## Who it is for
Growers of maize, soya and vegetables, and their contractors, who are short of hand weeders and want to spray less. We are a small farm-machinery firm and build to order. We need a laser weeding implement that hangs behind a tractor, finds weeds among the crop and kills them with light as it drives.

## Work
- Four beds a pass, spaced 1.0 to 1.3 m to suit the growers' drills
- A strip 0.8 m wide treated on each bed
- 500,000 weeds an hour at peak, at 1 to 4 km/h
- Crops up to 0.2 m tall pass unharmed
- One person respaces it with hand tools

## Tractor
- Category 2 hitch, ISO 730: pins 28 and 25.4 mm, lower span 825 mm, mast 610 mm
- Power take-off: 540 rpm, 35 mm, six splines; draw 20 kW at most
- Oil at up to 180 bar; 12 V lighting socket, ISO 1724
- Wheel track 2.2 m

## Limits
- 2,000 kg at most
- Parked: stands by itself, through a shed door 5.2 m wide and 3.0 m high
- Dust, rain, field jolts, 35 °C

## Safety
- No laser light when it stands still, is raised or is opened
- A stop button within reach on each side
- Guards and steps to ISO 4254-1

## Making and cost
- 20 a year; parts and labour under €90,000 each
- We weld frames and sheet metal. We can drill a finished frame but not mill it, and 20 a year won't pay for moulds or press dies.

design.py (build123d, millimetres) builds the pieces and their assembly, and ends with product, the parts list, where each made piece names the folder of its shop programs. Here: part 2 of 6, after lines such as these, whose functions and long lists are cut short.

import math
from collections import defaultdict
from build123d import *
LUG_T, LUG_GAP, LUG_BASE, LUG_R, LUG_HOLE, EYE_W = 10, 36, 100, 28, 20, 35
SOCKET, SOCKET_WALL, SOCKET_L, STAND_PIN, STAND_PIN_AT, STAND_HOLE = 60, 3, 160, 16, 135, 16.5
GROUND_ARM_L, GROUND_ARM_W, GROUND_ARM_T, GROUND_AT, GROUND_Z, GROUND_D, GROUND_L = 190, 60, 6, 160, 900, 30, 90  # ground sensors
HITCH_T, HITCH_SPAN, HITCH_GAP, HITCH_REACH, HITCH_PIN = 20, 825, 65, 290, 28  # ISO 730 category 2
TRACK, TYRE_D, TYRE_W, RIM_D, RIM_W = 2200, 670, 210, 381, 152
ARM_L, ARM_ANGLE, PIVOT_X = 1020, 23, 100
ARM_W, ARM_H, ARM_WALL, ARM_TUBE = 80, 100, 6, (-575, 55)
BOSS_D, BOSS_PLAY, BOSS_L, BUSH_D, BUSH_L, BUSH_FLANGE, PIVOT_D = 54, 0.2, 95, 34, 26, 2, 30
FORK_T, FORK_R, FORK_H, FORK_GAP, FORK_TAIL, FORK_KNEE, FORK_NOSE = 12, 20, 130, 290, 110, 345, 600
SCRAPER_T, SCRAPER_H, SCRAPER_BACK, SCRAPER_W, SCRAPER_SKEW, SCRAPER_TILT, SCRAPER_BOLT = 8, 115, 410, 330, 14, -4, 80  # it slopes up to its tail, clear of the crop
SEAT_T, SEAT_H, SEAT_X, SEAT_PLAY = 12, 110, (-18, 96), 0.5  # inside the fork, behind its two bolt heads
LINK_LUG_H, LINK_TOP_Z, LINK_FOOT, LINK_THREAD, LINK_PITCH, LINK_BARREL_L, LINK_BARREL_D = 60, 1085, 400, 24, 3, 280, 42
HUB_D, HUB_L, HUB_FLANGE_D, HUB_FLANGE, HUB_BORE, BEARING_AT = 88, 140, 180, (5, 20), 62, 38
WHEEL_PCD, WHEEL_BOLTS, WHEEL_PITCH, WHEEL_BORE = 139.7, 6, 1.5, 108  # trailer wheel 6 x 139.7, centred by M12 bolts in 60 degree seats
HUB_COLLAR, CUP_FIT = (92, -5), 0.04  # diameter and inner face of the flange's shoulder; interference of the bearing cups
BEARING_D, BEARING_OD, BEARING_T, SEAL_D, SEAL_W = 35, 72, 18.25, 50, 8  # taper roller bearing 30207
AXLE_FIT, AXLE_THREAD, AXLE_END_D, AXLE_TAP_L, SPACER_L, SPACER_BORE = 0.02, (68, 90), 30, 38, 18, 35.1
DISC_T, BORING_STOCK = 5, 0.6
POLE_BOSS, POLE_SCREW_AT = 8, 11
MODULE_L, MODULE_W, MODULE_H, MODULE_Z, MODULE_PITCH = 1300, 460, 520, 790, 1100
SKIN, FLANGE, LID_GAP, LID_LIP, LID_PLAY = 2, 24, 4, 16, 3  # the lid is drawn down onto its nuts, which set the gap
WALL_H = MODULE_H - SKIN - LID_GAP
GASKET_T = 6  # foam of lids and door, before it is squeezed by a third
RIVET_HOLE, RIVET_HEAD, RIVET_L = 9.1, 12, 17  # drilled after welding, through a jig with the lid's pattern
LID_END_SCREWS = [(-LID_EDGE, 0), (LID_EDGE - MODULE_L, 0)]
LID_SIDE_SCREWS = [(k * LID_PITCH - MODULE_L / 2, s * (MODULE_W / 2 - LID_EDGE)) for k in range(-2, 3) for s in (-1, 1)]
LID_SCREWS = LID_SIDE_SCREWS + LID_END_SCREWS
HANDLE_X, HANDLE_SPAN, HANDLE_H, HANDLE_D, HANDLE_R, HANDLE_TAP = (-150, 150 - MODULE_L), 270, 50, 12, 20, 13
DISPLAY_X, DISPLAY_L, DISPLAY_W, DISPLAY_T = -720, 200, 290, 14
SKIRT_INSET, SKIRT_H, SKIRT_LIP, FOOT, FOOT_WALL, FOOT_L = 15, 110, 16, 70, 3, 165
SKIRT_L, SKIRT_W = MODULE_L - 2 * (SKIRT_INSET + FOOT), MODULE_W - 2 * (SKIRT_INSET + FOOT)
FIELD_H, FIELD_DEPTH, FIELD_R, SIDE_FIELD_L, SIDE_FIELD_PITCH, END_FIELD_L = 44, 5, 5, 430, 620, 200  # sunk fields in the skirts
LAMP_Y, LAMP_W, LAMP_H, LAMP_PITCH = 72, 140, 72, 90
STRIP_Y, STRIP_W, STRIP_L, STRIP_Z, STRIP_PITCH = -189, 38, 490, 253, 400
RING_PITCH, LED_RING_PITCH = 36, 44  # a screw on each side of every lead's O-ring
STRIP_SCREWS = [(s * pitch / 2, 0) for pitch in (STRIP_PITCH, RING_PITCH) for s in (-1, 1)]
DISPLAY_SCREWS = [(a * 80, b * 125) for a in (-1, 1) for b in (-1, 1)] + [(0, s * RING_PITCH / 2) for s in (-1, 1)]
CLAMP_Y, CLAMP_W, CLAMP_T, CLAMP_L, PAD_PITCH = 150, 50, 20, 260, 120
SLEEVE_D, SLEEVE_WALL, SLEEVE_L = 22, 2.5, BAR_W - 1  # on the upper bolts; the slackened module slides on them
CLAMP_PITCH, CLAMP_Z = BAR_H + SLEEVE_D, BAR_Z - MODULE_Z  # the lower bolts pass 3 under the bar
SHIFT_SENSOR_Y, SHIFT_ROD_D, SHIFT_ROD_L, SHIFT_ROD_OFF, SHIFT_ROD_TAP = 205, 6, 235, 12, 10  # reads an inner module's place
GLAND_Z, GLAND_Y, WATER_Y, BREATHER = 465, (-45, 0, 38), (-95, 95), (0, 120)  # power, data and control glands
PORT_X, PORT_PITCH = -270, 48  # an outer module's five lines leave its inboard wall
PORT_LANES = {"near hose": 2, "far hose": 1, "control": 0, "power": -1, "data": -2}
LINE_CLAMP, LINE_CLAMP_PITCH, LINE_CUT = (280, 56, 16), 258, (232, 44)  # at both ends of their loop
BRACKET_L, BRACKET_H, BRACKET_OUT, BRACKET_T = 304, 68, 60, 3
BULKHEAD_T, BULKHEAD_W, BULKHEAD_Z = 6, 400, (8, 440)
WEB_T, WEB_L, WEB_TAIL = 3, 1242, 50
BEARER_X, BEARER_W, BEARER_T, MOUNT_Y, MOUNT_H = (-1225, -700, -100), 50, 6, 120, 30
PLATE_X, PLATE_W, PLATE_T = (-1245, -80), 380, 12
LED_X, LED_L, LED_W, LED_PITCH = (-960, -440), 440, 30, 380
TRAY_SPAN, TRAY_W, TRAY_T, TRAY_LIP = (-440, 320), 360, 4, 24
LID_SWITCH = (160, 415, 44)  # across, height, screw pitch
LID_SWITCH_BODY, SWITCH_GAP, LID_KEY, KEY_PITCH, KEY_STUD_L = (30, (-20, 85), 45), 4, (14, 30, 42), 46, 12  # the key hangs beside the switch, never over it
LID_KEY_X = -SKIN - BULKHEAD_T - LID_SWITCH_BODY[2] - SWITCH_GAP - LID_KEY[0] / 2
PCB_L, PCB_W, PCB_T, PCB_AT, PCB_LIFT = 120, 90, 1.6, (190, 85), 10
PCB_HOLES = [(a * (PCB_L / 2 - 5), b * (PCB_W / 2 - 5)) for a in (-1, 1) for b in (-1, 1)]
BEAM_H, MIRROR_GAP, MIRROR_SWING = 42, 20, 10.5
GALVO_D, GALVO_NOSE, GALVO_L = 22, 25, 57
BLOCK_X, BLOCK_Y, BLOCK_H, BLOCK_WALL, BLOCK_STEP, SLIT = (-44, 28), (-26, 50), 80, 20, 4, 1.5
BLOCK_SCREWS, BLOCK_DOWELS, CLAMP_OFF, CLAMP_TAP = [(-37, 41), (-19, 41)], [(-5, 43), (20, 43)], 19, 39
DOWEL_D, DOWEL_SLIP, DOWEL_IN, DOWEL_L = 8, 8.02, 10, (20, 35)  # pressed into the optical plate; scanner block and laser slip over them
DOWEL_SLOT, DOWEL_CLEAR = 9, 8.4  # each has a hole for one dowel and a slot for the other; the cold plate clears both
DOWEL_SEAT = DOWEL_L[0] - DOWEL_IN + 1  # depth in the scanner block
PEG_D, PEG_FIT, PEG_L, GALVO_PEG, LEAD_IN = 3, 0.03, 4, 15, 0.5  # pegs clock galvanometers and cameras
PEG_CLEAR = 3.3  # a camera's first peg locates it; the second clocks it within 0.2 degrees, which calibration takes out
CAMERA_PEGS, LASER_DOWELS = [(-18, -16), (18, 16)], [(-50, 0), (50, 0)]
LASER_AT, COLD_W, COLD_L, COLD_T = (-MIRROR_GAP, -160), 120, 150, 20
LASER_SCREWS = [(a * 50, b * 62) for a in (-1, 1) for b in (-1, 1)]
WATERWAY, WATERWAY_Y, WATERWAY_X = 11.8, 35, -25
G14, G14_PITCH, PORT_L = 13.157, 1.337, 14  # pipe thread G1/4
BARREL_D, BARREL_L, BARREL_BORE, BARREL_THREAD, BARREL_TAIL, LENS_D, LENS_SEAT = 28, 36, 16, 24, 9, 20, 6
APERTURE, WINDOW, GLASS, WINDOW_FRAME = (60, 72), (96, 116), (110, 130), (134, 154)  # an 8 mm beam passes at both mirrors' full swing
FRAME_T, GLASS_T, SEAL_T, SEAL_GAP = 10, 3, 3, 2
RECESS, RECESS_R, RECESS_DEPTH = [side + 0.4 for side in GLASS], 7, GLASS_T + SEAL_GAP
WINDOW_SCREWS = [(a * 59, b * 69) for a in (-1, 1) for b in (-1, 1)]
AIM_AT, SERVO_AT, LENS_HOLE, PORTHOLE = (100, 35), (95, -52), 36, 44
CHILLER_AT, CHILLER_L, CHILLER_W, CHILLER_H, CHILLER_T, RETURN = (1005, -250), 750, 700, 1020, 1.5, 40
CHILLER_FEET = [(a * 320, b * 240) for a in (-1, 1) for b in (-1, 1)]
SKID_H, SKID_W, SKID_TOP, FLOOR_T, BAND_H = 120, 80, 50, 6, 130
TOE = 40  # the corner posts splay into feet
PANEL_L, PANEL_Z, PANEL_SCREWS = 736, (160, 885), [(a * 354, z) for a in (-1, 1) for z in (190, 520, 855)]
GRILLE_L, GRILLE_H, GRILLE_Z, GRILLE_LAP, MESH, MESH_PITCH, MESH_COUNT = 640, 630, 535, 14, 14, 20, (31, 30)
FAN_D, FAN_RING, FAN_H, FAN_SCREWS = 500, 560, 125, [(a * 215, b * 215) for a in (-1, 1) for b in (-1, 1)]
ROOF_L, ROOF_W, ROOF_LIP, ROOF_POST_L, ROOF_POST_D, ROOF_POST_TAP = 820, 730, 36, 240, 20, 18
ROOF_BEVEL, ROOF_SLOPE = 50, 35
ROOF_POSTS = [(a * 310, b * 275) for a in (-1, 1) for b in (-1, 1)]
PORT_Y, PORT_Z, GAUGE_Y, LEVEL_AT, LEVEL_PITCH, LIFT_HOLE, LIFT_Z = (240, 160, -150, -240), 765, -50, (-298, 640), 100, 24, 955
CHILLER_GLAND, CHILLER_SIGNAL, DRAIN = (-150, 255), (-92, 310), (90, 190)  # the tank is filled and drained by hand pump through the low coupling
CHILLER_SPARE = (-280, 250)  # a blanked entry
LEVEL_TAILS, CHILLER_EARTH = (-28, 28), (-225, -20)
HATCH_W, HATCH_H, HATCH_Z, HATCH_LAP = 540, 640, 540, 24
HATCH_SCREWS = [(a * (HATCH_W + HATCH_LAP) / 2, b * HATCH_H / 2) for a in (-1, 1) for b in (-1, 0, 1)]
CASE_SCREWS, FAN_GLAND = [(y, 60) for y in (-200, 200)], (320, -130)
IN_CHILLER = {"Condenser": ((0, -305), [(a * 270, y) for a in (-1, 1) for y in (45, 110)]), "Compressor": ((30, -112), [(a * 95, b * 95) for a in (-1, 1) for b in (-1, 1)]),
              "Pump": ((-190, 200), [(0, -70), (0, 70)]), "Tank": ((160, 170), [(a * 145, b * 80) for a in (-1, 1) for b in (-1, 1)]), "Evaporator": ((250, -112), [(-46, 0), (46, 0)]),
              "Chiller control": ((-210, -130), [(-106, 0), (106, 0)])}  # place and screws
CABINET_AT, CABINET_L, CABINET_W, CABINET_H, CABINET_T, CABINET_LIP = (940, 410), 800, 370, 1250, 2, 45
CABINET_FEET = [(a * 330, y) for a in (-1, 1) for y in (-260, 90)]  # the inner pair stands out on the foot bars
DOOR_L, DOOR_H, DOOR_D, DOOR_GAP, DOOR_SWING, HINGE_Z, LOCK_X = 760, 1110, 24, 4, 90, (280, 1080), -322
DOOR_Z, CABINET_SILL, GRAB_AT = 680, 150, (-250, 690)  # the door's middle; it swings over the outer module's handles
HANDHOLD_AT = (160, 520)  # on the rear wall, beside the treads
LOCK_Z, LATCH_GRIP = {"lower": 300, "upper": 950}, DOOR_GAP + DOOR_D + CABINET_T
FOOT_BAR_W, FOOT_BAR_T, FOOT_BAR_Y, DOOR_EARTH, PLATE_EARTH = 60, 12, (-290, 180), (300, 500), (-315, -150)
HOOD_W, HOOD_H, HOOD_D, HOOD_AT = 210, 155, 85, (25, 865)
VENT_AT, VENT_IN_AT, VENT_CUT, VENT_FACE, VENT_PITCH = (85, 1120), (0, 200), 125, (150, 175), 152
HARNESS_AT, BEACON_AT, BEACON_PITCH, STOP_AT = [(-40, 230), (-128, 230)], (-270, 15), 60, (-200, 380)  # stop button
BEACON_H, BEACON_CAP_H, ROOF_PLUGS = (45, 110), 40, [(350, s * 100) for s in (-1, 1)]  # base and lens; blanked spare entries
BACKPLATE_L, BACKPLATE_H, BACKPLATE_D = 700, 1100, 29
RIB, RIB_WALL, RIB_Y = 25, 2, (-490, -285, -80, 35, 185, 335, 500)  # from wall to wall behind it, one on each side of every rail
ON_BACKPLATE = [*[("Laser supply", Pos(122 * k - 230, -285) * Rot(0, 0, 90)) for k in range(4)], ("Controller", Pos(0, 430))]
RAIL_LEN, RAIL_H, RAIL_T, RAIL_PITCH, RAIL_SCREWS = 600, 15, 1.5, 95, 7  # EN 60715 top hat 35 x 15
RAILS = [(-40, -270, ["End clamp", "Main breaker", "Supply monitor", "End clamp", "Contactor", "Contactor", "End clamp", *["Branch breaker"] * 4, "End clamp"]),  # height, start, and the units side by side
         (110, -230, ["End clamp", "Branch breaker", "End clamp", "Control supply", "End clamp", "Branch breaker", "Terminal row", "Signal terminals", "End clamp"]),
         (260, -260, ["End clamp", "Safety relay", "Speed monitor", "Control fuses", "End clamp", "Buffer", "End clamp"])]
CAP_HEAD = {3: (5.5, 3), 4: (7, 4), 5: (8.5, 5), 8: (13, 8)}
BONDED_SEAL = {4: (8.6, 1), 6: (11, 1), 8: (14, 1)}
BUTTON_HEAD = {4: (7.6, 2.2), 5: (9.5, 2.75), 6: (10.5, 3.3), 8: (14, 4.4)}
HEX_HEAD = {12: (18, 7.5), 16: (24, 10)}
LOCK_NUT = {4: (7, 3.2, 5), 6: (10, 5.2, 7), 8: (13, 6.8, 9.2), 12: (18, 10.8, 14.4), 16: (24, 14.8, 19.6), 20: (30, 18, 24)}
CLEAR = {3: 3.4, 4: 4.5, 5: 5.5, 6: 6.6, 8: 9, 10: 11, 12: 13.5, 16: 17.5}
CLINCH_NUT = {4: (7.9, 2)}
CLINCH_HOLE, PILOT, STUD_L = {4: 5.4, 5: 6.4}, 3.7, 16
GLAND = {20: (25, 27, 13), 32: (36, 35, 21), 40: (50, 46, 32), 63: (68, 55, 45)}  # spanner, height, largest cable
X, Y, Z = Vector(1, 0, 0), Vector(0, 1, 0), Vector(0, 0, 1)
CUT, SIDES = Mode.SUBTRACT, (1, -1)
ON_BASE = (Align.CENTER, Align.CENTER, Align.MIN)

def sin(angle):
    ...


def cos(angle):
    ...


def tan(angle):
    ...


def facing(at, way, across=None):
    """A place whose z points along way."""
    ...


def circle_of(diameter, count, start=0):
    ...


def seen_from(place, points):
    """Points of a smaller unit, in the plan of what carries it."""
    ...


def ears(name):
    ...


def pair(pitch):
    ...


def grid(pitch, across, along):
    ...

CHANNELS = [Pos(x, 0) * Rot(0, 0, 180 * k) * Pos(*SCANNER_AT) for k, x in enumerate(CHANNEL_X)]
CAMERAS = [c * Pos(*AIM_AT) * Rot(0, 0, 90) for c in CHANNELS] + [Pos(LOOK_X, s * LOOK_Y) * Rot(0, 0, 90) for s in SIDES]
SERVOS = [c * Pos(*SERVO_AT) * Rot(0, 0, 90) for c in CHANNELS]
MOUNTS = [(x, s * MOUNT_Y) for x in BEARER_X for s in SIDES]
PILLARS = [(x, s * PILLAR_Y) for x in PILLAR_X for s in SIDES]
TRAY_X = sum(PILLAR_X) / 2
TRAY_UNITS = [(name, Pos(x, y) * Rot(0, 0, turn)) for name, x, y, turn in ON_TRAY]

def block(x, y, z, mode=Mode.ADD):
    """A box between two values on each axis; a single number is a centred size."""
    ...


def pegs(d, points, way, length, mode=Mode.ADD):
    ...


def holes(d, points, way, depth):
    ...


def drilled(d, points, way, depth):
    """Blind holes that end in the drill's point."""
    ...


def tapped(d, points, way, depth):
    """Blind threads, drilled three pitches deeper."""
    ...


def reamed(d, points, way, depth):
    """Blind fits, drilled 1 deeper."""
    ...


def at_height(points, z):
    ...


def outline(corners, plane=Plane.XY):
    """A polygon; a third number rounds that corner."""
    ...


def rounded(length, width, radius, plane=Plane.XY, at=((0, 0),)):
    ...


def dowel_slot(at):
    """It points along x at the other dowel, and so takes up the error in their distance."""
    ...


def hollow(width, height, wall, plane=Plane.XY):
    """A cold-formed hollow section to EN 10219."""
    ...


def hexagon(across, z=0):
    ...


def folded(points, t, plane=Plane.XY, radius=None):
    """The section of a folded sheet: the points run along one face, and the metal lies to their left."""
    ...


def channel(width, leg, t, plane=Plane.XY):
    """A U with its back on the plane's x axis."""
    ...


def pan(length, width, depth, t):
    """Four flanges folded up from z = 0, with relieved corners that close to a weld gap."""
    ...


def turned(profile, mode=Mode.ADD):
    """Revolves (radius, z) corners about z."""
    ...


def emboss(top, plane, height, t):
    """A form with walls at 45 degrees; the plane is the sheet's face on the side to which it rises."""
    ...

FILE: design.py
SCRAPER_HOLES = [(-SCRAPER_BOLT * cos(ARM_ANGLE - SCRAPER_TILT), s * SCRAPER_BOLT * sin(ARM_ANGLE - SCRAPER_TILT)) for s in SIDES]
SEAT_BOLTS = [(-x, z) for x, z in SCRAPER_HOLES]


def make_fork_side():
    """Own origin on the axle, in the wheel's middle; turned over, it serves either side."""
    joggle, half, nose = (FORK_GAP - ARM_W) / 2, FORK_H / 2, ARM_H / 2 - 2 * ARM_WALL
    taper = FORK_KNEE + joggle + 45
    with BuildPart() as part:
        extrude(folded([(-FORK_TAIL, FORK_GAP / 2), (FORK_KNEE, FORK_GAP / 2), (FORK_KNEE + joggle, ARM_W / 2), (FORK_NOSE, ARM_W / 2)], FORK_T, radius=FORK_R), half, both=True)
        extrude(outline([(-FORK_TAIL, -half, 40), (taper, -half), (FORK_NOSE, -nose, 15), (FORK_NOSE, nose, 15), (taper, half), (-FORK_TAIL, half, 40)], Plane.XZ), FORK_GAP, both=True, mode=Mode.INTERSECT)
        holes(16.5, [(0, FORK_GAP / 2, 0)], Y, FORK_T)
        holes(CLEAR[12], [(x, FORK_GAP / 2, z) for x, z in SCRAPER_HOLES + SEAT_BOLTS], Y, FORK_T)
    return part.part


def make_axle_seat():
    """Own origin on the axle, which slides in from behind and stops in line with its bolts."""
    (back, front), half, r = SEAT_X, SEAT_H / 2, (AXLE_END_D + SEAT_PLAY) / 2
    with BuildPart() as part:
        extrude(outline([(back, -half, 10), (front, -half, 10), (front, half, 10), (back, half, 10), (back, r + 6), (back + 10, r), (0, r), (0, -r), (back + 10, -r), (back, -r - 6)]), SEAT_T)
        holes(2 * r, [(0, 0, 0)], Z, SEAT_T)
        holes(12, at_height(SEAT_BOLTS, 0), Z, SEAT_T)
    return part.part


def make_scraper():
    """Own origin on the axle, on the fork's outer face."""
    nose = 45
    with BuildPart() as part:
        tip = (-SCRAPER_BACK - SCRAPER_W * tan(SCRAPER_SKEW), -SCRAPER_W)
        extrude(folded([tip, (-SCRAPER_BACK, 0), (nose, 0)], SCRAPER_T, radius=12), SCRAPER_H / 2, both=True)
        chamfer(part.edges().filter_by(Axis.Y).group_by(Axis.X)[-1], 25)
        holes(CLEAR[16], [(0, 0, 0)], Y, SCRAPER_T)
        holes(CLEAR[12], [(-SCRAPER_BOLT, 0, 0)], Y, SCRAPER_T)
    return part.part


BEARING_BACK = BEARING_AT + BEARING_T
AXLE_INNER_END = [(r, z - FORK_GAP / 2) for r, z in ((AXLE_END_D / 2 - 1, 0), (AXLE_END_D / 2, 1), (AXLE_END_D / 2, SEAT_T + 2), (SEAL_D / 2 - 1, SEAT_T + 2), (SEAL_D / 2, SEAT_T + 3))]


def make_axle():
    half, seat, end, land = FORK_GAP / 2, (BEARING_D - AXLE_FIT) / 2, AXLE_END_D / 2, SEAL_D / 2
    with BuildPart() as part:
        turned([(0, -half), *AXLE_INNER_END, (land, -BEARING_BACK - 1), (land - 1, -BEARING_BACK), (seat, -BEARING_BACK), (seat, AXLE_THREAD[1] - 1.2),
                (seat - 1.2, AXLE_THREAD[1]), (end, AXLE_THREAD[1]), (end, half - 1), (end - 1, half), (0, half)])
        for s in SIDES:
            tapped(16, [(0, 0, s * half)], Z * -s, AXLE_TAP_L)
    return part.part


def hub_end(side, shoulder):
    """The outside and the inside of one half, each from its end face."""
    end, r, seat = side * HUB_L / 2, HUB_D / 2, (BEARING_OD - CUP_FIT) / 2
    return [(r - 1, end), (r, end - side), (r, shoulder), (HUB_COLLAR[0] / 2, shoulder)], [(seat + 1, end), (seat, end - side), (seat, side * BEARING_AT), (HUB_BORE / 2, side * BEARING_AT)]


HUB_ENDS = hub_end(-1, HUB_COLLAR[1]), hub_end(1, HUB_FLANGE[0])


def make_hub():
    (inner, inner_bore), (outer, outer_bore) = HUB_ENDS
    with BuildPart() as part:
        turned(inner + outer[::-1] + outer_bore + inner_bore[::-1])
    return part.part


def make_hub_flange():
    with BuildPart() as part:
        with BuildSketch():
            Circle(HUB_FLANGE_D / 2)
            Circle(HUB_D / 2 + 0.1, mode=CUT)
            with PolarLocations(WHEEL_PCD / 2, WHEEL_BOLTS):
                Circle(6, mode=CUT)
        extrude(amount=HUB_FLANGE[1] - HUB_FLANGE[0])
    return part.part


def make_seal_spacer():
    r, bore = SEAL_D / 2, SPACER_BORE / 2
    with BuildPart() as part:
        turned([(bore, 0), (r - 1, 0), (r, 1), (r, SPACER_L - 1), (r - 1, SPACER_L), (bore, SPACER_L)])
    return part.part


# Module housing: TIG welded aluminium

def floor_features():
    """Floor, front and rear wall in one blank."""
    section = [(FLANGE - MODULE_L, WALL_H), (-MODULE_L, WALL_H), (-MODULE_L, 0), (0, 0), (0, WALL_H), (-FLANGE, WALL_H)]
    extrude(folded(section, SKIN, Plane.XZ), MODULE_W / 2 - SKIN, both=True)
    extrude(rounded(*WINDOW, 8, at=[c.position for c in CHANNELS]), SKIN, mode=CUT)
    holes(CLINCH_HOLE[5], at_height(FLOOR_SCREWS, 0), Z, SKIN)
    holes(RIVET_HOLE, at_height(LID_END_SCREWS, WALL_H), -Z, SKIN)
    holes(PORTHOLE, [c.position for c in CAMERAS], Z, SKIN)
    holes(CLEAR[8], at_height(MOUNTS, 0), Z, SKIN)
    holes(12.5, [(x, 0, 0) for x in LED_X], Z, SKIN)
    holes(20.3, [(0, GLAND_Y[1], GLAND_Z), (0, *BREATHER)], -X, SKIN)
    holes(CLEAR[12], [(0, y, z) for y, z in PAD_SCREWS], -X, SKIN)
    holes(CLEAR[4], [(-MODULE_L, STRIP_Y, STRIP_Z + z) for z, _ in STRIP_SCREWS], X, SKIN)
    holes(12.5, [(-MODULE_L, STRIP_Y, STRIP_Z)], X, SKIN)


def make_housing_floor():
    """An inner module's lines leave its front wall."""
    with BuildPart() as part:
        floor_features()
        holes(32.3, [(0, GLAND_Y[0], GLAND_Z)], -X, SKIN)
        holes(20.3, [(0, y, GLAND_Z) for y in (GLAND_Y[2], *WATER_Y)], -X, SKIN)
    return part.part


def make_outer_floor():
    """Only the stop button's lead enters an outer module's front wall."""
    with BuildPart() as part:
        floor_features()
    return part.part


FLOOR_SCREWS = [p for c in CHANNELS for p in seen_from(c, WINDOW_SCREWS)] + [(x + along, 0) for x in LED_X for along, _ in pair(LED_PITCH) + pair(LED_RING_PITCH)]
PAD_SCREWS = [(a * CLAMP_Y, CLAMP_Z + b * PAD_PITCH / 2) for a in SIDES for b in SIDES]


def make_housing_side():
    """Own origin under the middle of its outer face; the flange points to -y."""
    bend = 2 * SKIN
    with BuildPart() as part:
        extrude(outline([(-MODULE_L / 2, 0, bend), (MODULE_L / 2, 0, bend), (MODULE_L / 2, WALL_H - bend), (-MODULE_L / 2, WALL_H - bend)], Plane.XZ), SKIN)
        extrude(folded([(0, WALL_H - 2 * bend), (0, WALL_H), (-FLANGE, WALL_H)], SKIN, Plane.YZ), MODULE_L / 2 - FLANGE - 0.3, both=True)
        holes(RIVET_HOLE, [(x + MODULE_L / 2, y - MODULE_W / 2, WALL_H) for x, y in LID_SIDE_SCREWS if y > 0], -Z, SKIN)
    return part.part


def port_x(line):
    return PORT_X + PORT_PITCH * PORT_LANES[line]


def make_left_port_side():
    """The left outer module's inboard wall."""
    with BuildPart() as part:
        add(make_housing_side())
        for line in PORT_LANES:
            holes(32.3 if line == "power" else 20.3, [(-MODULE_L / 2 - port_x(line), 0, GLAND_Z)], -Y, SKIN)
    return part.part


def make_right_port_side():
    with BuildPart() as part:
        add(mirror(make_left_port_side(), Plane.YZ, mode=Mode.PRIVATE))
    return part.part


def make_loop_bracket():
    """Its face is y = 0. It holds the line clamp clear of the glands and couplings."""
    with BuildPart() as part:
        extrude(channel(BRACKET_L, BRACKET_OUT, BRACKET_T), BRACKET_H / 2, both=True)
        extrude(rounded(*LINE_CUT, 5, Plane.XZ), -BRACKET_T, mode=CUT)
        holes(CLEAR[6], at_height(pair(LINE_CLAMP_PITCH), 0), Y, BRACKET_T)
    return part.part


def make_skirt_foot():
    with BuildPart() as part:
        extrude(hollow(FOOT, FOOT, FOOT_WALL), -FOOT_L)
    return part.part


SIDE_FIELDS, END_FIELDS = [(z, SIDE_FIELD_L) for z, _ in pair(SIDE_FIELD_PITCH)], [(0, END_FIELD_L)]


def skirt(length, fields=()):
    """Its outer face is y = 0."""
    with BuildPart() as part:
        extrude(channel(SKIRT_H, SKIRT_LIP, SKIN), length / 2, both=True)
        for middle, long in fields:
            emboss(rounded(long, FIELD_H, FIELD_R), Plane((0, SKIN, middle), x_dir=Z, z_dir=Y), FIELD_DEPTH, SKIN)
    return part.part


def make_skirt_side():
    return skirt(SKIRT_L, SIDE_FIELDS)


def make_skirt_end():
    return skirt(SKIRT_W, END_FIELDS)


def make_lamp_skirt():
    """Turned over, it carries the lamp on the other side."""
    with BuildPart() as part:
        add(skirt(SKIRT_W))
        holes(CLEAR[4], [(0, 0, LAMP_Y + s * LAMP_PITCH / 2) for s in SIDES], Y, SKIN)
        holes(12.5, [(0, 0, LAMP_Y)], Y, SKIN)
    return part.part


def lid_features():
    """Upside down, about its middle."""
    grow = 2 * (LID_PLAY + SKIN)
    pan(MODULE_L + grow, MODULE_W + grow, LID_LIP, SKIN)
    holes(CLEAR[6], [(x + MODULE_L / 2, y, 0) for x, y in LID_SCREWS + [(x, s * HANDLE_SPAN / 2) for x in HANDLE_X for s in SIDES]], Z, SKIN)
    holes(4, [(LID_KEY_X + MODULE_L / 2, LID_SWITCH[0] + y, 0) for y, _ in pair(KEY_PITCH)], Z, SKIN)  # flush studs for the key


def make_lid():
    with BuildPart() as part:
        lid_features()
    return part.part


def make_display_lid():
    with BuildPart() as part:
        lid_features()
        holes(CLEAR[4], at_height(seen_from(Pos(DISPLAY_X + MODULE_L / 2, 0), DISPLAY_SCREWS), 0), Z, SKIN)
        holes(12.5, [(DISPLAY_X + MODULE_L / 2, 0, 0)], Z, SKIN)
    return part.part


def make_lid_gasket():
    with BuildPart() as part:
        extrude(rounded(MODULE_L - 4, MODULE_W - 4, 4), GASKET_T)
        extrude(rounded(MODULE_L - 2 * FLANGE, MODULE_W - 2 * FLANGE, 4), GASKET_T, mode=CUT)
        holes(RIVET_HEAD + 0.5, [(x + MODULE_L / 2, y, 0) for x, y in LID_SCREWS], Z, GASKET_T)
    return part.part


def make_handle():
    half = HANDLE_SPAN / 2
    with BuildPart() as part:
        with BuildLine(Plane.YZ) as path:
            FilletPolyline((-half, 0), (-half, HANDLE_H), (half, HANDLE_H), (half, 0), radius=HANDLE_R)
        with BuildSketch():
            with Locations((0, -half)):
                Circle(HANDLE_D / 2)
        sweep(path=path.wire())
        tapped(6, [(0, s * half, 0) for s in SIDES], Z, HANDLE_TAP)
    return part.part


def make_clamp_pad():
    """Between module and bar."""
    with BuildPart() as part:
        block(CLAMP_L, CLAMP_W, (0, CLAMP_T))
        holes(16, [(s * CLAMP_PITCH / 2, 0, 0) for s in SIDES], Z, CLAMP_T)
        holes(12, [(s * PAD_PITCH / 2, 0, 0) for s in SIDES], Z, CLAMP_T)
    return part.part


def strap_blank():
    with BuildPart() as part:
        block(CLAMP_L, CLAMP_W, (0, CLAMP_T))
        holes(CLEAR[16], [(s * CLAMP_PITCH / 2, 0, 0) for s in SIDES], Z, CLAMP_T)
    return part.part


def make_clamp_strap():
    """Tapped for the shift sensor's rod."""
    with BuildPart() as part:
        add(strap_blank())
        tapped(4, [(0, 0, CLAMP_T)], -Z, SHIFT_ROD_TAP)
    return part.part


def make_bolt_sleeve():
    with BuildPart() as part:
        pegs(SLEEVE_D, [(0, 0, 0)], Z, SLEEVE_L)
        holes(SLEEVE_D - 2 * SLEEVE_WALL, [(0, 0, 0)], Z, SLEEVE_L)
    return part.part


# Inside a module

def make_bulkhead():
    """Drawn across and up the front wall."""
    low, high = BULKHEAD_Z
    across, height, pitch = LID_SWITCH
    with BuildPart() as part:
        extrude(rounded(BULKHEAD_W + 8, high - low, 4, at=[(0, (low + high) / 2)]), BULKHEAD_T)
        extrude(rounded(220, 280, 30, at=[(0, 200)]), BULKHEAD_T, mode=CUT)
        holes(CLEAR[12], at_height(PAD_SCREWS, 0), Z, BULKHEAD_T)
        holes(4, [(across + s * pitch / 2, height, 0) for s in SIDES], Z, BULKHEAD_T)
    return part.part


def make_frame_web():
    """Own origin on the floor at the bulkhead."""
    top = BULKHEAD_Z[1] - 20
    with BuildPart() as part:
        extrude(outline([(0, 0), (0, top), (-80, top, 30), (-WEB_L, WEB_TAIL, 10), (-WEB_L, 0)]), WEB_T)
        for window in ([(-70, 60, 25), (-70, 350, 25), (-390, 255, 25), (-390, 60, 25)], [(-450, 60, 25), (-450, 236, 25), (-800, 126, 25), (-800, 60, 25)]):
            extrude(outline(window), WEB_T, mode=CUT)
    return part.part


def make_bearer():
    with BuildPart() as part:
        block(BEARER_W, BULKHEAD_W - 2 * WEB_T, (0, BEARER_T))
        holes(CLEAR[8], [(0, s * MOUNT_Y, 0) for s in SIDES], Z, BEARER_T)
    return part.part

def make_optical_plate():
    """Its top face is z = 0."""
    with BuildPart() as part:
        extrude(rounded(PLATE_X[1] - PLATE_X[0], PLATE_W, 10, at=[(sum(PLATE_X) / 2, 0)]), -PLATE_T)
        extrude(rounded(*APERTURE, 6, at=[c.position for c in CHANNELS]), -PLATE_T, mode=CUT)
        holes(LENS_HOLE, [c.position for c in CAMERAS], -Z, PLATE_T)
        holes(20, [(x, 0, 0) for x in LED_X], -Z, PLATE_T)
        holes(CLEAR[8], at_height(MOUNTS, 0), -Z, PLATE_T)
        holes(DOWEL_D, at_height([p for c in CHANNELS for p in seen_from(c, BLOCK_DOWELS) + seen_from(c * Pos(*LASER_AT), LASER_DOWELS)], 0), -Z, PLATE_T)
        for d, peg in zip((PEG_D, PEG_CLEAR), CAMERA_PEGS):
            holes(d, at_height([p for c in CAMERAS for p in seen_from(c, [peg])], 0), -Z, PLATE_T)
        holes(6, at_height(PILLARS, 0), -Z, PLATE_T)
        holes(5, at_height([p for c in CHANNELS for p in seen_from(c, BLOCK_SCREWS) + seen_from(c * Pos(*LASER_AT), LASER_SCREWS)], 0), -Z, PLATE_T)
        holes(4, at_height([p for c in CAMERAS for p in seen_from(c, ears("Camera"))] + [p for s in SERVOS for p in seen_from(s, ears("Mirror driver"))], 0), -Z, PLATE_T)
    return part.part


ROOF_Z, WALL_Y = BLOCK_H - BLOCK_WALL, BLOCK_Y[1] - BLOCK_WALL
FIRST_CLAMP = (BLOCK_STEP, -CLAMP_OFF, BLOCK_H - BLOCK_WALL / 2)
SECOND_CLAMP = (CLAMP_OFF, BLOCK_Y[1] - BLOCK_WALL / 2, ROOF_Z)
GALVO_SEATS = [((-MIRROR_GAP, 0, BLOCK_H), -Z, Y), ((0, BLOCK_Y[1], BEAM_H), -Y, -Z)]  # mouth, way in, and the side of the peg


def make_scanner_block():
    """Holds two galvanometers at right angles, each in a slit clamp."""
    with BuildPart() as part:
        block(BLOCK_X, (WALL_Y, BLOCK_Y[1]), (0, ROOF_Z))
        block((BLOCK_X[0], BLOCK_STEP), BLOCK_Y, (ROOF_Z, BLOCK_H))
        for mouth, way, side in GALVO_SEATS:
            holes(GALVO_D, [mouth], way, BLOCK_WALL)
            with Locations(facing(mouth, way)):
                Cone(GALVO_D / 2 + LEAD_IN, GALVO_D / 2 - LEAD_IN, 2 * LEAD_IN, align=ON_BASE, mode=CUT)
            reamed(PEG_D, [side * GALVO_PEG + mouth], way, PEG_L + 1)
        block((-MIRROR_GAP - SLIT / 2, -MIRROR_GAP + SLIT / 2), (BLOCK_Y[0], 0), (ROOF_Z, BLOCK_H), CUT)
        block((0, BLOCK_X[1]), (WALL_Y, BLOCK_Y[1]), (BEAM_H - SLIT / 2, BEAM_H + SLIT / 2), CUT)
        for at, way, jaw in ((FIRST_CLAMP, -X, BLOCK_STEP + MIRROR_GAP), (SECOND_CLAMP, -Z, ROOF_Z - BEAM_H)):
            holes(CLEAR[4], [at], way, jaw)
            tapped(4, [at], way, CLAMP_TAP)
        holes(CLEAR[5], at_height(BLOCK_SCREWS, 0), Z, BLOCK_H)
        reamed(DOWEL_SLIP, at_height(BLOCK_DOWELS[:1], 0), Z, DOWEL_SEAT)
        drilled(round(DOWEL_SLIP - 0.2, 1), at_height(BLOCK_DOWELS[1:], 0), Z, DOWEL_SEAT + 1)
        extrude(dowel_slot(BLOCK_DOWELS[1]), DOWEL_SEAT, mode=CUT)
    return part.part


WATERWAYS = [*[((COLD_W / 2, s * WATERWAY_Y, COLD_T / 2), -X, COLD_W / 2 - WATERWAY_X + 8) for s in SIDES], ((WATERWAY_X, -COLD_L / 2, COLD_T / 2), Y, COLD_L / 2 + WATERWAY_Y)]


def make_cold_plate():
    """Two drilled waterways and a plugged cross drilling."""
    with BuildPart() as part:
        block(COLD_W, COLD_L, (0, COLD_T))
        holes(CLEAR[5], at_height(LASER_SCREWS, 0), Z, COLD_T)
        holes(DOWEL_CLEAR, at_height(LASER_DOWELS, 0), Z, COLD_T)
        for mouth, way, depth in WATERWAYS:
            drilled(WATERWAY, [mouth], way, depth)
            holes(G14, [mouth], way, PORT_L)
    return part.part


BARREL_OUTSIDE = [(BARREL_THREAD / 2 - 0.8, -BARREL_TAIL), (BARREL_THREAD / 2, 0.8 - BARREL_TAIL), (BARREL_THREAD / 2, -2), (BARREL_THREAD / 2 - 0.8, -2), (BARREL_THREAD / 2 - 0.8, 0),
                  (BARREL_D / 2, 0), (BARREL_D / 2, BARREL_L - 0.5), (BARREL_D / 2 - 0.5, BARREL_L)]
BARREL_INSIDE = [(LENS_D / 2 + 0.55, BARREL_L), (LENS_D / 2 + 0.05, BARREL_L - 0.5), (LENS_D / 2 + 0.05, BARREL_L - LENS_SEAT), (BARREL_BORE / 2, BARREL_L - LENS_SEAT), (BARREL_BORE / 2, -BARREL_TAIL)]


def make_lens_barrel():
    """Screws M24 x 1 into the laser's nose."""
    with BuildPart() as part:
        turned(BARREL_OUTSIDE + BARREL_INSIDE)
    return part.part


def make_window_frame():
    """Its top face, z = 0, bears on the floor; the recess sets the gasket's squeeze."""
    with BuildPart() as part:
        extrude(rounded(*WINDOW_FRAME, 8), -FRAME_T)
        extrude(rounded(*WINDOW, 8), -FRAME_T, mode=CUT)
        extrude(rounded(*RECESS, RECESS_R), -RECESS_DEPTH, mode=CUT)
        holes(CLEAR[5], at_height(WINDOW_SCREWS, 0), -Z, FRAME_T)
    return part.part


def make_window_gasket():
    with BuildPart() as part:
        extrude(rounded(*GLASS, RECESS_R), SEAL_T)
        extrude(rounded(*WINDOW, 8), SEAL_T, mode=CUT)
    return part.part


def make_electronics_tray():
    """Its top face is z = 0."""
    with BuildPart() as part:
        extrude(folded([(TRAY_W / 2, -TRAY_LIP), (TRAY_W / 2, 0), (-TRAY_W / 2, 0), (-TRAY_W / 2, -TRAY_LIP)], TRAY_T, Plane.YZ.offset(TRAY_SPAN[0])), TRAY_SPAN[1] - TRAY_SPAN[0], dir=X)
        holes(CLEAR[6], [(x - TRAY_X, y, 0) for x, y in PILLARS], -Z, TRAY_T)
        holes(4, at_height([p for name, place in TRAY_UNITS for p in seen_from(place, ears(name))], 0), -Z, TRAY_T)
        holes(3, at_height(seen_from(Pos(*PCB_AT), PCB_HOLES), 0), -Z, TRAY_T)
    return part.part


def make_interlock_board():
    """Leads the safety channels through the lid switch and to the diode drivers, watches the heat, and switches lamps and fans."""
    with BuildPart() as part:
        block(PCB_L, PCB_W, (0, PCB_T))
        holes(3.2, at_height(PCB_HOLES, 0), Z, PCB_T)
    return part.part


# Chiller case

def chiller_end_features():
    """Own origin under the middle of its outer face; the returns point to +x."""
    half = CHILLER_W / 2
    extrude(folded([(RETURN, half), (0, half), (0, -half), (RETURN, -half)], CHILLER_T), CHILLER_H - CHILLER_T)
    for y in (half, CHILLER_T - half):
        extrude(outline([(RETURN, 0), (RETURN + TOE, 0), (RETURN, PANEL_Z[0])], Plane.XZ.offset(-y)), CHILLER_T)
    holes(PILOT, [(x + CHILLER_L / 2, -half, z) for x, z in PANEL_SCREWS if x < 0], Y, CHILLER_W)
    holes(LIFT_HOLE, [(0, 0, LIFT_Z)], X, CHILLER_T)
    holes(CLEAR[6], [(0, y, z) for y, z in CASE_SCREWS], X, CHILLER_T)


def make_chiller_front():
    with BuildPart() as part:
        chiller_end_features()
        extrude(rounded(HATCH_W, HATCH_H, 10, Plane.YZ, [(0, HATCH_Z)]), CHILLER_T, mode=CUT)  # service opening
        holes(PILOT, [(0, y, HATCH_Z + z) for y, z in HATCH_SCREWS], X, CHILLER_T)
    return part.part


def make_chiller_hatch():
    """Opens the way to tank, compressor and controls."""
    with BuildPart() as part:
        extrude(rounded(HATCH_W + 2 * HATCH_LAP, HATCH_H + 2 * HATCH_LAP, 6), CHILLER_T)
        holes(CLEAR[5], at_height(HATCH_SCREWS, 0), Z, CHILLER_T)
    return part.part


def make_chiller_rear():
    with BuildPart() as part:
        chiller_end_features()
        holes(20.3, [(0, y, PORT_Z) for y in (*PORT_Y, GAUGE_Y)] + [(0, *DRAIN), (0, *CHILLER_SPARE)], X, CHILLER_T)
        holes(CLEAR[6], [(0, LEVEL_AT[0], LEVEL_AT[1] + s * LEVEL_PITCH / 2) for s in SIDES], X, CHILLER_T)
        holes(9, [(0, LEVEL_AT[0], LEVEL_AT[1] + z) for z in LEVEL_TAILS], X, CHILLER_T)
        holes(63.3, [(0, *CHILLER_GLAND)], X, CHILLER_T)
        holes(32.3, [(0, *CHILLER_SIGNAL)], X, CHILLER_T)
    return part.part


def make_chiller_skid():
    """Its back lies on x = 0, against the end wall."""
    with BuildPart() as part:
        extrude(folded([(SKID_TOP, SKID_H), (0, SKID_H), (0, 0), (SKID_W, 0)], FLOOR_T, Plane.XZ), CHILLER_W / 2 - 8, both=True)
        holes(CLEAR[12], [(x + CHILLER_L / 2 - CHILLER_T, y, 0) for x, y in CHILLER_FEET if x < 0], Z, FLOOR_T)
        holes(6, [(0, y, z) for y, z in CASE_SCREWS], X, FLOOR_T)
    return part.part


def make_chiller_floor():
    """Own origin in the middle of its underside."""
    half = CHILLER_W / 2 - CHILLER_T
    with BuildPart() as part:
        extrude(folded([(-half, RETURN + 10), (-half, 0), (half, 0), (half, RETURN + 10)], FLOOR_T, Plane.YZ), CHILLER_L / 2 - 5, both=True)
        for name, (at, screws) in IN_CHILLER.items():
            holes(CLEAR[8] if name == "Compressor" else 6, at_height(seen_from(Pos(*at), screws), 0), Z, FLOOR_T)
        holes(6, [(*CHILLER_EARTH, 0)], Z, FLOOR_T)
    return part.part


def make_chiller_top():
    """Upside down, about its middle."""
    with BuildPart() as part:
        block(CHILLER_L, CHILLER_W - 4 * CHILLER_T, (0, CHILLER_T))
        extrude(channel(CHILLER_W, BAND_H, CHILLER_T, Plane.YZ), CHILLER_L / 2 - RETURN - 0.5, both=True)
        holes(FAN_D, [(0, 0, 0)], Z, CHILLER_T)
        holes(20.3, [(FAN_GLAND[0], -FAN_GLAND[1], 0)], Z, CHILLER_T)
        holes(CLEAR[6], at_height(FAN_SCREWS, 0), Z, CHILLER_T)
        holes(CLEAR[8], at_height(ROOF_POSTS, 0), Z, CHILLER_T)
        holes(LIFT_HOLE, [(0, -CHILLER_W / 2, CHILLER_H - LIFT_Z)], Y, CHILLER_W)
    return part.part


def chiller_panel_features():
    extrude(rounded(PANEL_L, PANEL_Z[1] - PANEL_Z[0], 4, at=[(0, sum(PANEL_Z) / 2)]), CHILLER_T)
    holes(CLEAR[5], at_height(PANEL_SCREWS, 0), Z, CHILLER_T)


def make_chiller_panel():
    with BuildPart() as part:
        chiller_panel_features()
    return part.part


def make_grille_frame():
    with BuildPart() as part:
        chiller_panel_features()
        extrude(rounded(GRILLE_L, GRILLE_H, 6, at=[(0, GRILLE_Z)]), CHILLER_T, mode=CUT)
    return part.part


def make_grille():
    edge = Wire.make_rect(GRILLE_L + 2 * GRILLE_LAP, GRILLE_H + 2 * GRILLE_LAP)
    mesh = [Wire.make_rect(MESH, MESH).moved(at) for at in GridLocations(MESH_PITCH, MESH_PITCH, *MESH_COUNT).local_locations]
    with BuildPart() as part:
        add(Solid.extrude(Face(edge, mesh), Z * CHILLER_T), clean=False)
    return part.part


def make_roof_post():
    with BuildPart() as part:
        pegs(ROOF_POST_D, [(0, 0, 0)], Z, ROOF_POST_L)
        tapped(8, [(0, 0, 0)], Z, ROOF_POST_TAP)
        tapped(8, [(0, 0, ROOF_POST_L)], -Z, ROOF_POST_TAP)
    return part.part


def roof_side(reach, half, turn):
    """The top out to one edge, the mitred bevel, and the lip."""
    frame, t, gap = Plane.XY.rotated((0, 0, turn)), CHILLER_T, 2.5 * CHILLER_T
    section, edge, slant = Plane((0, 0, 0), x_dir=frame.x_dir, z_dir=-frame.y_dir), reach - ROOF_BEVEL, ROOF_BEVEL / cos(ROOF_SLOPE)
    start, end = [(edge + along * cos(ROOF_SLOPE), along * sin(ROOF_SLOPE)) for along in (2 * t, slant - 2 * t)]
    rise, short, long = ROOF_BEVEL * tan(ROOF_SLOPE), half - ROOF_BEVEL - t, half - gap
    bevel = Plane(frame.x_dir * edge, x_dir=frame.x_dir * cos(ROOF_SLOPE) + Z * sin(ROOF_SLOPE), z_dir=Z * cos(ROOF_SLOPE) - frame.x_dir * sin(ROOF_SLOPE))
    extrude(folded([(0, 0), (edge, 0), start], t, section), short, both=True)
    extrude(outline([(2 * t, -short), (slant - 2 * t, -long), (slant - 2 * t, long), (2 * t, short)], bevel), t)
    extrude(folded([end, (reach, rise), (reach, rise + ROOF_LIP)], t, section), long, both=True)


def make_rain_roof():
    """Upside down, about its middle."""
    with BuildPart() as part:
        for turn in (0, 180):
            roof_side(ROOF_L / 2, ROOF_W / 2, turn)
            roof_side(ROOF_W / 2, ROOF_L / 2, turn + 90)
        holes(CLEAR[8], at_height(ROOF_POSTS, 0), Z, CHILLER_T)
    return part.part


# Control cabinet

def make_cabinet_shell():
    x, y = CABINET_L / 2, CABINET_W / 2
    with BuildPart() as part:
        extrude(folded([(CABINET_LIP - x, y), (-x, y), (-x, -y), (x, -y), (x, y), (x - CABINET_LIP, y)], CABINET_T), CABINET_H - 2 * CABINET_T)
        for s, (across, up) in ((-1, VENT_AT), (1, VENT_IN_AT)):
            wall = Plane.YZ.offset(s * x)
            extrude(rounded(VENT_CUT, VENT_CUT, 3, wall, [(across, up)]), CABINET_T, both=True, mode=CUT)
            holes(CLEAR[4], [(s * x, across, up + e * VENT_PITCH / 2) for e in SIDES], X * -s, CABINET_T)
        extrude(rounded(HOOD_W - 50, HOOD_H - 30, 10, Plane.YZ.offset(-x), [HOOD_AT]), CABINET_T, mode=CUT)
        holes(63.3, [(-x, *at) for at in HARNESS_AT], X, CABINET_T)
        holes(CLEAR[6], [(-x, HANDHOLD_AT[0], HANDHOLD_AT[1] + z) for z, _ in pair(HANDLE_SPAN)], X, CABINET_T)
    return part.part


def cabinet_plate_features(lip):
    """Closes the shell's end; its flange continues the door frame."""
    y = CABINET_W / 2
    extrude(outline([(-CABINET_L / 2, -y, 2 * CABINET_T), (CABINET_L / 2, -y, 2 * CABINET_T), (CABINET_L / 2, y - 2 * CABINET_T), (-CABINET_L / 2, y - 2 * CABINET_T)]), CABINET_T)
    extrude(folded([(0, 0), (y, 0), (y, lip)], CABINET_T, Plane.YZ), CABINET_L / 2 - CABINET_LIP - 0.3, both=True)


def make_cabinet_bottom():
    with BuildPart() as part:
        cabinet_plate_features(CABINET_SILL)
        holes(CLEAR[12], [(x, y, 0) for x, y in CABINET_FEET if y > 0], Z, CABINET_T)
    return part.part


def make_foot_bar():
    """Under the cabinet, on two mounts 350 apart: a sideways jolt of 1 g puts 1.2 kN on a mount, and the cabinet rocks at about 6 Hz."""
    with BuildPart() as part:
        block(FOOT_BAR_W, FOOT_BAR_Y, (0, FOOT_BAR_T))
        holes(CLEAR[12], [(0, y, 0) for x, y in CABINET_FEET if x > 0], Z, FOOT_BAR_T)
    return part.part


def make_cabinet_top():
    """Upside down, turned about y."""
    with BuildPart() as part:
        cabinet_plate_features(CABINET_LIP)
        holes(12.5, [(-BEACON_AT[0], BEACON_AT[1], 0)], Z, CABINET_T)
        holes(20.3, [(-x, y, 0) for x, y in ROOF_PLUGS], Z, CABINET_T)
        holes(CLEAR[4], [(-BEACON_AT[0] + s * BEACON_PITCH / 2, BEACON_AT[1], 0) for s in SIDES], Z, CABINET_T)
    return part.part


def make_cable_hood():
    with BuildPart() as part:
        pan(HOOD_W, HOOD_H, HOOD_D, CABINET_T)
        holes(40.3, [(0, -HOOD_H / 2, HOOD_D / 2)], Y, CABINET_T)
    return part.part


def make_cabinet_door():
    """Its outer face is z = 0, and y runs up."""
    with BuildPart() as part:
        pan(DOOR_L, DOOR_H, DOOR_D, CABINET_T)
        holes(22.3, [(x, z - DOOR_Z, 0) for x, z in (STOP_AT, *[(LOCK_X, z) for z in LOCK_Z.values()])], Z, CABINET_T)
        holes(6, [(DOOR_EARTH[0], DOOR_EARTH[1] - DOOR_Z, 0)], Z, CABINET_T)
        holes(CLEAR[6], [(GRAB_AT[0], GRAB_AT[1] - DOOR_Z + z, 0) for z, _ in pair(HANDLE_SPAN)], Z, CABINET_T)
    return part.part


def make_door_gasket():
    """The door's edge bears on the middle of the strip."""
    with BuildPart() as part:
        extrude(rounded(DOOR_L + 14, DOOR_H + 14, 3), GASKET_T)
        extrude(rounded(DOOR_L - 18, DOOR_H - 18, 3), GASKET_T, mode=CUT)
    return part.part


RAIL_HOLES = grid(RAIL_PITCH, RAIL_SCREWS, 1)
BACKPLATE_SCREWS = [p for name, place in ON_BACKPLATE for p in seen_from(place, ears(name))] + [(x, y) for y, _, _ in RAILS for x, _ in RAIL_HOLES]


def make_backplate():
    """Its face is z = 0, and y runs up."""
    with BuildPart() as part:
        extrude(rounded(BACKPLATE_L, BACKPLATE_H, 6), -CABINET_T)
        holes(CLINCH_HOLE[4], at_height(BACKPLATE_SCREWS, 0), -Z, CABINET_T)
        holes(6, [(*PLATE_EARTH, 0)], -Z, CABINET_T)
    return part.part


def make_backplate_rib():
    """Stitch-welded to the backplate and welded to both end walls. With all the gear on it the plate bows under 0.2 mm at 1 g, a first mode over 40 Hz."""
    with BuildPart() as part:
        extrude(hollow(RIB, RIB, RIB_WALL, Plane.YZ), CABINET_L / 2 - CABINET_T, both=True)
        holes(6, [(0, -RIB / 2, 0)], Y, RIB_WALL)  # vent
    return part.part


# Standard parts

def cap_screw(d, length):
    head, height = CAP_HEAD[d]
    with BuildPart() as part:
        turned([(0, -length), (d / 2, -length), (d / 2, 0), (head / 2, 0), (head / 2, height), (0, height)])
        extrude(hexagon(0.78 * d, height), -0.55 * height, mode=CUT)
    return part.part


def button_screw(d, length):
    head, height = BUTTON_HEAD[d]
    with BuildPart() as part:
        turned([(0, -length), (d / 2, -length), (d / 2, 0), (head / 2, 0), (head / 2, 0.3 * height), (0.27 * head, height), (0, height)])
        extrude(hexagon(0.62 * d, height), -0.6 * height, mode=CUT)
    return part.part


def seal_screw(d, length):
    """A button screw with a captive seal or washer, whose underside is z = 0."""
    (head, height), (seal, t) = BUTTON_HEAD[d], BONDED_SEAL[d]
    with BuildPart() as part:
        turned([(0, t - length), (d / 2, t - length), (d / 2, 0), (head / 2, 0), (head / 2, t + 0.3 * height), (0.27 * head, t + height), (0, t + height)])
        pegs(seal, [(0, 0, 0)], Z, t)
        extrude(hexagon(0.62 * d, t + height), -0.6 * height, mode=CUT)
    return part.part


def plain_stud(d, length, way):
    with BuildPart() as part:
        pegs(d, [(0, 0, 0)], way, length)
    return part.part


def hex_bolt(d, length):
    with BuildPart() as part:
        extrude(hexagon(HEX_HEAD[d][0]), HEX_HEAD[d][1])
        pegs(d, [(0, 0, 0)], -Z, length)
    return part.part


def make_tapping_screw():
    with BuildPart() as part:
        turned([(0, -13), (0.5, -13), (2.4, -9.2), (2.4, 0), (4.55, 0), (4.55, 2.3), (3, 4), (0, 4)])
    return part.part


def lock_nut(d):
    across, body, height = LOCK_NUT[d]
    with BuildPart() as part:
        extrude(hexagon(across), body)
        turned([(0, body), (0.47 * across, body), (0.4 * across, height), (0, height)])
        holes(d, [(0, 0, 0)], Z, height)
    return part.part


def plain_nut(d, across, height):
    with BuildPart() as part:
        extrude(hexagon(across), height)
        holes(d, [(0, 0, 0)], Z, height)
    return part.part


def ring(bore, outside, height):
    with BuildPart() as part:
        turned([(bore / 2, 0), (outside / 2, 0), (outside / 2, height), (bore / 2, height)])
    return part.part


def clinch_nut(d):
    (body, height), shank = CLINCH_NUT[d], CLINCH_HOLE[d] / 2
    with BuildPart() as part:
        turned([(d / 2, -0.9), (shank, -0.9), (shank, 0), (body / 2, 0), (body / 2, height), (d / 2, height)])
    return part.part


def make_blind_nut():
    """A clinch nut with a closed end, so that no water follows the thread."""
    shank = CLINCH_HOLE[5] / 2
    with BuildPart() as part:
        turned([(2.5, -1.4), (shank, -1.4), (shank, 0), (4, 0), (4, 9.8), (0, 9.8), (0, 5.6), (2.5, 5.6)])
    return part.part


def make_rivet_nut():
    """Closed at its end; the head is the lid's spacer. The fold behind the sheet is not drawn."""
    body, head = RIVET_HOLE / 2, RIVET_HEAD / 2
    with BuildPart() as part:
        turned([(0, -RIVET_L), (body, -RIVET_L), (body, 0), (head, 0), (head, LID_GAP), (3.3, LID_GAP), (3.3, -4), (3, -4), (3, 2 - RIVET_L), (0, 2 - RIVET_L)])
    return part.part


def dowel(length):
    r = DOWEL_D / 2
    with BuildPart() as part:
        turned([(0, 0), (r - 0.8, 0), (r, 0.8), (r, length - 0.8), (r - 0.8, length), (0, length)])
    return part.part


WHEEL_SEAT = [(CLEAR[12] / 2, -DISC_T), (CLEAR[12] / 2 + DISC_T * tan(30), 0)]


def make_wheel_bolt():
    """Own origin on the disc's outer face."""
    with BuildPart() as part:
        turned([(0, -23), (6, -23), (6, -DISC_T), *WHEEL_SEAT, (WHEEL_SEAT[1][0], 2), (0, 2)])
        extrude(hexagon(19, 2), 11)
    return part.part


def make_stand_pin():
    """With its pull ring; the detent ball is drawn pressed in."""
    r = STAND_PIN / 2 - 0.05
    with BuildPart() as part:
        turned([(0, -96), (r - 2, -96), (r, -94), (r, 0), (11, 0), (11, 4), (r, 4), (r, 16), (0, 16)])
        with Locations((0, 0, 29)):
            Torus(18, 1.5, rotation=(90, 0, 0))
    return part.part


def pillar(d, across, height, stud):
    with BuildPart() as part:
        extrude(hexagon(across), height)
        pegs(d, [(0, 0, 0)], -Z, stud)
        holes(d, [(0, 0, height)], -Z, min(2.5 * d, height - 2))
    return part.part


def rubber_mount(d, height, thread, stud, tapped_foot):
    """A stud on top; below, a second stud or a hole tapped one diameter deep."""
    with BuildPart() as part:
        turned([(0, 0), (d / 2, 0), (d / 2, 2), (d / 2 - 1, 4), (d / 2 - 1, height - 4), (d / 2, height - 2), (d / 2, height), (0, height)])
        pegs(thread, [(0, 0, height)], Z, stud)
        if tapped_foot:
            holes(thread, [(0, 0, 0)], Z, thread)
        else:
            pegs(thread, [(0, 0, 0)], -Z, stud)
    return part.part


def gland(d):
    across, height, cable = GLAND[d]
    with BuildPart() as part:
        extrude(hexagon(across), 0.25 * height)
        turned([(0, -10), (d / 2, -10), (d / 2, 0.35 * height), (0.49 * across, 0.35 * height), (0.49 * across, 0.8 * height), (cable / 2 + 2, height), (0, height)])
        holes(cable, [(0, 0, -10)], Z, height + 10)
    return part.part


def make_hood_gland():
    """Its flared boot carries the conduit's weight."""
    with BuildPart() as part:
        extrude(rounded(60, 104, 28), 8)
        loft([rounded(56, 96, 26, Plane.XY.offset(8)), rounded(42, 44, 20, Plane.XY.offset(GLAND[40][1]))])
        pegs(40, [(0, 0, 0)], -Z, 10)
        holes(GLAND[40][2], [(0, 0, -10)], Z, GLAND[40][1] + 10)
    return part.part


def make_water_coupling():
    """Bulkhead quick coupling; on each side a union nut clamps the hose on its tail."""
    with BuildPart() as part:
        extrude(hexagon(24), 7)
        turned([(0, -32), (9, -32), (9, -16), (7, -16), (7, -10), (10, -10), (10, 7), (11, 7), (11, 18), (9, 18), (9, 30), (0, 30)])
        holes(7.5, [(0, 0, -32)], Z, 62)
    return part.part


def make_breather():
    with BuildPart() as part:
        turned([(0, -10), (10, -10), (10, 0), (13, 0), (13, 7), (11, 9), (0, 9)])
        holes(12, [(0, 0, -10)], Z, 14)
    return part.part


def make_pressure_gauge():
    with BuildPart() as part:
        turned([(0, -24), (4, -24), (4, -10), (10, -10), (10, 0), (34, 0), (34, 24, 3), (29, 24), (29, 21), (0, 21)])
    return part.part


def make_hose_barb():
    """Its union nut clamps the hose on the tail."""
    with BuildPart() as part:
        extrude(hexagon(17), 6)
        turned([(0, -8), (G14 / 2, -8), (G14 / 2, 0), (7, 6), (7, 13), (9, 13), (9, 29), (8, 30), (0, 30)])
        holes(7.5, [(0, 0, -8)], Z, 38)
    return part.part


def make_screw_plug():
    with BuildPart() as part:
        turned([(0, -12), (G14 / 2, -12), (G14 / 2, 0), (9, 0), (9, 3), (0, 3)])
        extrude(hexagon(6, 3), -7, mode=CUT)
    return part.part


def make_linch_pin():
    with BuildPart() as part:
        turned([(0, -42), (2.5, -42), (5, -36), (5, 0), (7, 0), (7, 10, 3), (0, 10)])
    return part.part


def make_linch_ring():
    """Snapped shut over the shaft's end, beside the pin."""
    with BuildPart() as part:
        with Locations((0, 8.6, 2 - HITCH_PIN / 2)):
            Torus(HITCH_PIN / 2 + 3.7, 1.6, rotation=(90, 0, 0))
    return part.part


def make_bush():
    bore, r, end = PIVOT_D / 2, BUSH_D / 2, BUSH_FLANGE - BUSH_L
    with BuildPart() as part:
        turned([(bore, end), (r - 0.7, end), (r, end + 1.2), (r, 0), (21, 0), (21, BUSH_FLANGE), (bore + 0.6, BUSH_FLANGE), (bore, BUSH_FLANGE - 0.6)])
    return part.part


def make_bearing_cup():
    with BuildPart() as part:
        turned([(29, 0), (BEARING_OD / 2, 0, 1.5), (BEARING_OD / 2, 15), (32.7, 15)])
    return part.part


def make_bearing_cone():
    """Inner ring; rollers and cage as their envelope."""
    with BuildPart() as part:
        turned([(BEARING_D / 2, 1.25), (22.5, 1.25), (22.5, 3.5), (29.55, 2.4), (32.3, 13.6), (26.5, 15), (26.5, BEARING_T), (BEARING_D / 2, BEARING_T, 1.5)])
    return part.part


def make_shaft_seal():
    r, out = SEAL_D / 2, BEARING_OD / 2
    with BuildPart() as part:
        turned([(out - 0.8, 0), (out, 0.8), (out, 7.2), (out - 0.8, SEAL_W), (out - 3, SEAL_W), (out - 3, 2.2), (r + 2.4, 2.2), (r + 3, 7), (r + 1.8, 7.6), (r, 5.8), (r + 1.6, 2.2), (r + 1.8, 0)])
    return part.part


def make_axle_nut():
    with BuildPart() as part:
        turned([(BEARING_D / 2, 0), (22, 0), (26, 2), (26, 9), (BEARING_D / 2, 9)])
        with PolarLocations(26, 4):
            Box(4, 5, 20, mode=CUT)
    return part.part


# Bought units

def make_tyre():
    bead, r, w, seat = RIM_D / 2, TYRE_D / 2, TYRE_W / 2, RIM_W / 2
    outer = [(bead, seat), (bead + 19, seat), (bead + 55, w, 40), (r - 6, w, 42), (r, 0)]
    inner = [(r - 18, 0), (r - 22, w - 9, 34), (bead + 58, w - 9, 32), (bead + 22, seat - 12), (bead, seat - 14)]
    lower = [(p[0], -p[1], *p[2:]) for p in (outer[:-1] + inner[1:])]
    with BuildPart() as part:
        turned([*outer, *lower[:4][::-1], *lower[4:][::-1], *inner])
        for z in (-48, -16, 16, 48):
            turned([(r - 9, z - 3), (r + 1, z - 3), (r + 1, z + 3), (r - 9, z + 3)], CUT)
    return part.part


def make_rim():
    bead, seat, face = RIM_D / 2, RIM_W / 2, HUB_FLANGE[1]
    well = [(bead + 17, seat + 9), (bead + 17, seat), (bead, seat), (bead, seat - 24), (bead - 20, seat - 34)]
    back = [(bead - 24, seat - 31), (bead - 4, seat - 21), (bead - 4, seat + 4), (bead + 13, seat + 4), (bead + 13, seat + 9)]
    with BuildPart() as part:
        turned([*well, *[(r, -z) for r, z in well[::-1]], *[(r, -z) for r, z in back[::-1]], *back])
        disc = [(WHEEL_BORE / 2, face), (92, face), (108, face + 24), (120, face + 24), (bead - 22, face + 4)]
        turned([*disc, *[(r, z + DISC_T) for r, z in disc[::-1]]])
        with Locations(*at_height(circle_of(WHEEL_PCD, WHEEL_BOLTS), face)):
            Cone(WHEEL_SEAT[0][0], WHEEL_SEAT[1][0], DISC_T, align=ON_BASE, mode=CUT)
        holes(34, at_height(circle_of(280, 10, 18), face - 5), Z, 40)
        pegs(9, [(bead - 12, 0, seat - 28)], (2 * Z - X).normalized(), 32)  # tyre valve
    return part.part

def make_pole_wheel():
    bore, boss = HUB_D / 2 + 0.15, HUB_D / 2 + POLE_BOSS
    with BuildPart() as part:
        turned([(bore, 0), (88, 0), (88, 4), (boss, 4), (boss, 18), (bore, 18)])
        for way in (X, Y):
            holes(6, [(0, 0, POLE_SCREW_AT)], way, boss + 1)
    return part.part


def make_speed_sensor():
    with BuildPart() as part:
        pegs(12, [(0, 0, 0)], Z, 110)
    return part.part


def make_ground_sensor():
    """It looks along -z."""
    with BuildPart() as part:
        pegs(GROUND_D, [(0, 0, 0)], Z, GROUND_L - 12)
        pegs(12, [(0, 0, 0)], Z, GROUND_L)
    return part.part


def link_eye(reach):
    """The eye's axis is y, and the threaded shank runs along z."""
    with BuildPart() as part:
        pegs(52, [(0, -12, 0)], Y, 24)
        pegs(32, [(0, -EYE_W / 2, 0)], Y, EYE_W)
        pegs(LINK_THREAD, [(0, 0, 24)], Z, reach - 24)
        pegs(20, [(0, 0, 16)], Z, 10)
        holes(LUG_HOLE + 0.1, [(0, -EYE_W / 2, 0)], Y, EYE_W)
    return part.part


def make_link_barrel():
    """With its loop handle."""
    half, r, bore = LINK_BARREL_L / 2, LINK_BARREL_D / 2, LINK_THREAD / 2
    with BuildPart() as part:
        turned([(bore, -half), (17, -half), (r, 55 - half), (r, half - 55), (17, half), (bore, half), (bore, half - 35), (15, half - 45), (15, 45 - half), (bore, 35 - half)])
        for s in SIDES:
            with BuildLine(Plane.YZ) as loop:
                FilletPolyline((s * 17, -65), (s * 50, -65), (s * 50, 65), (s * 17, 65), radius=12)
            with BuildSketch(Plane((0, s * 17, -65), z_dir=Y)):
                Circle(4)
            sweep(path=loop.wire())
    return part.part
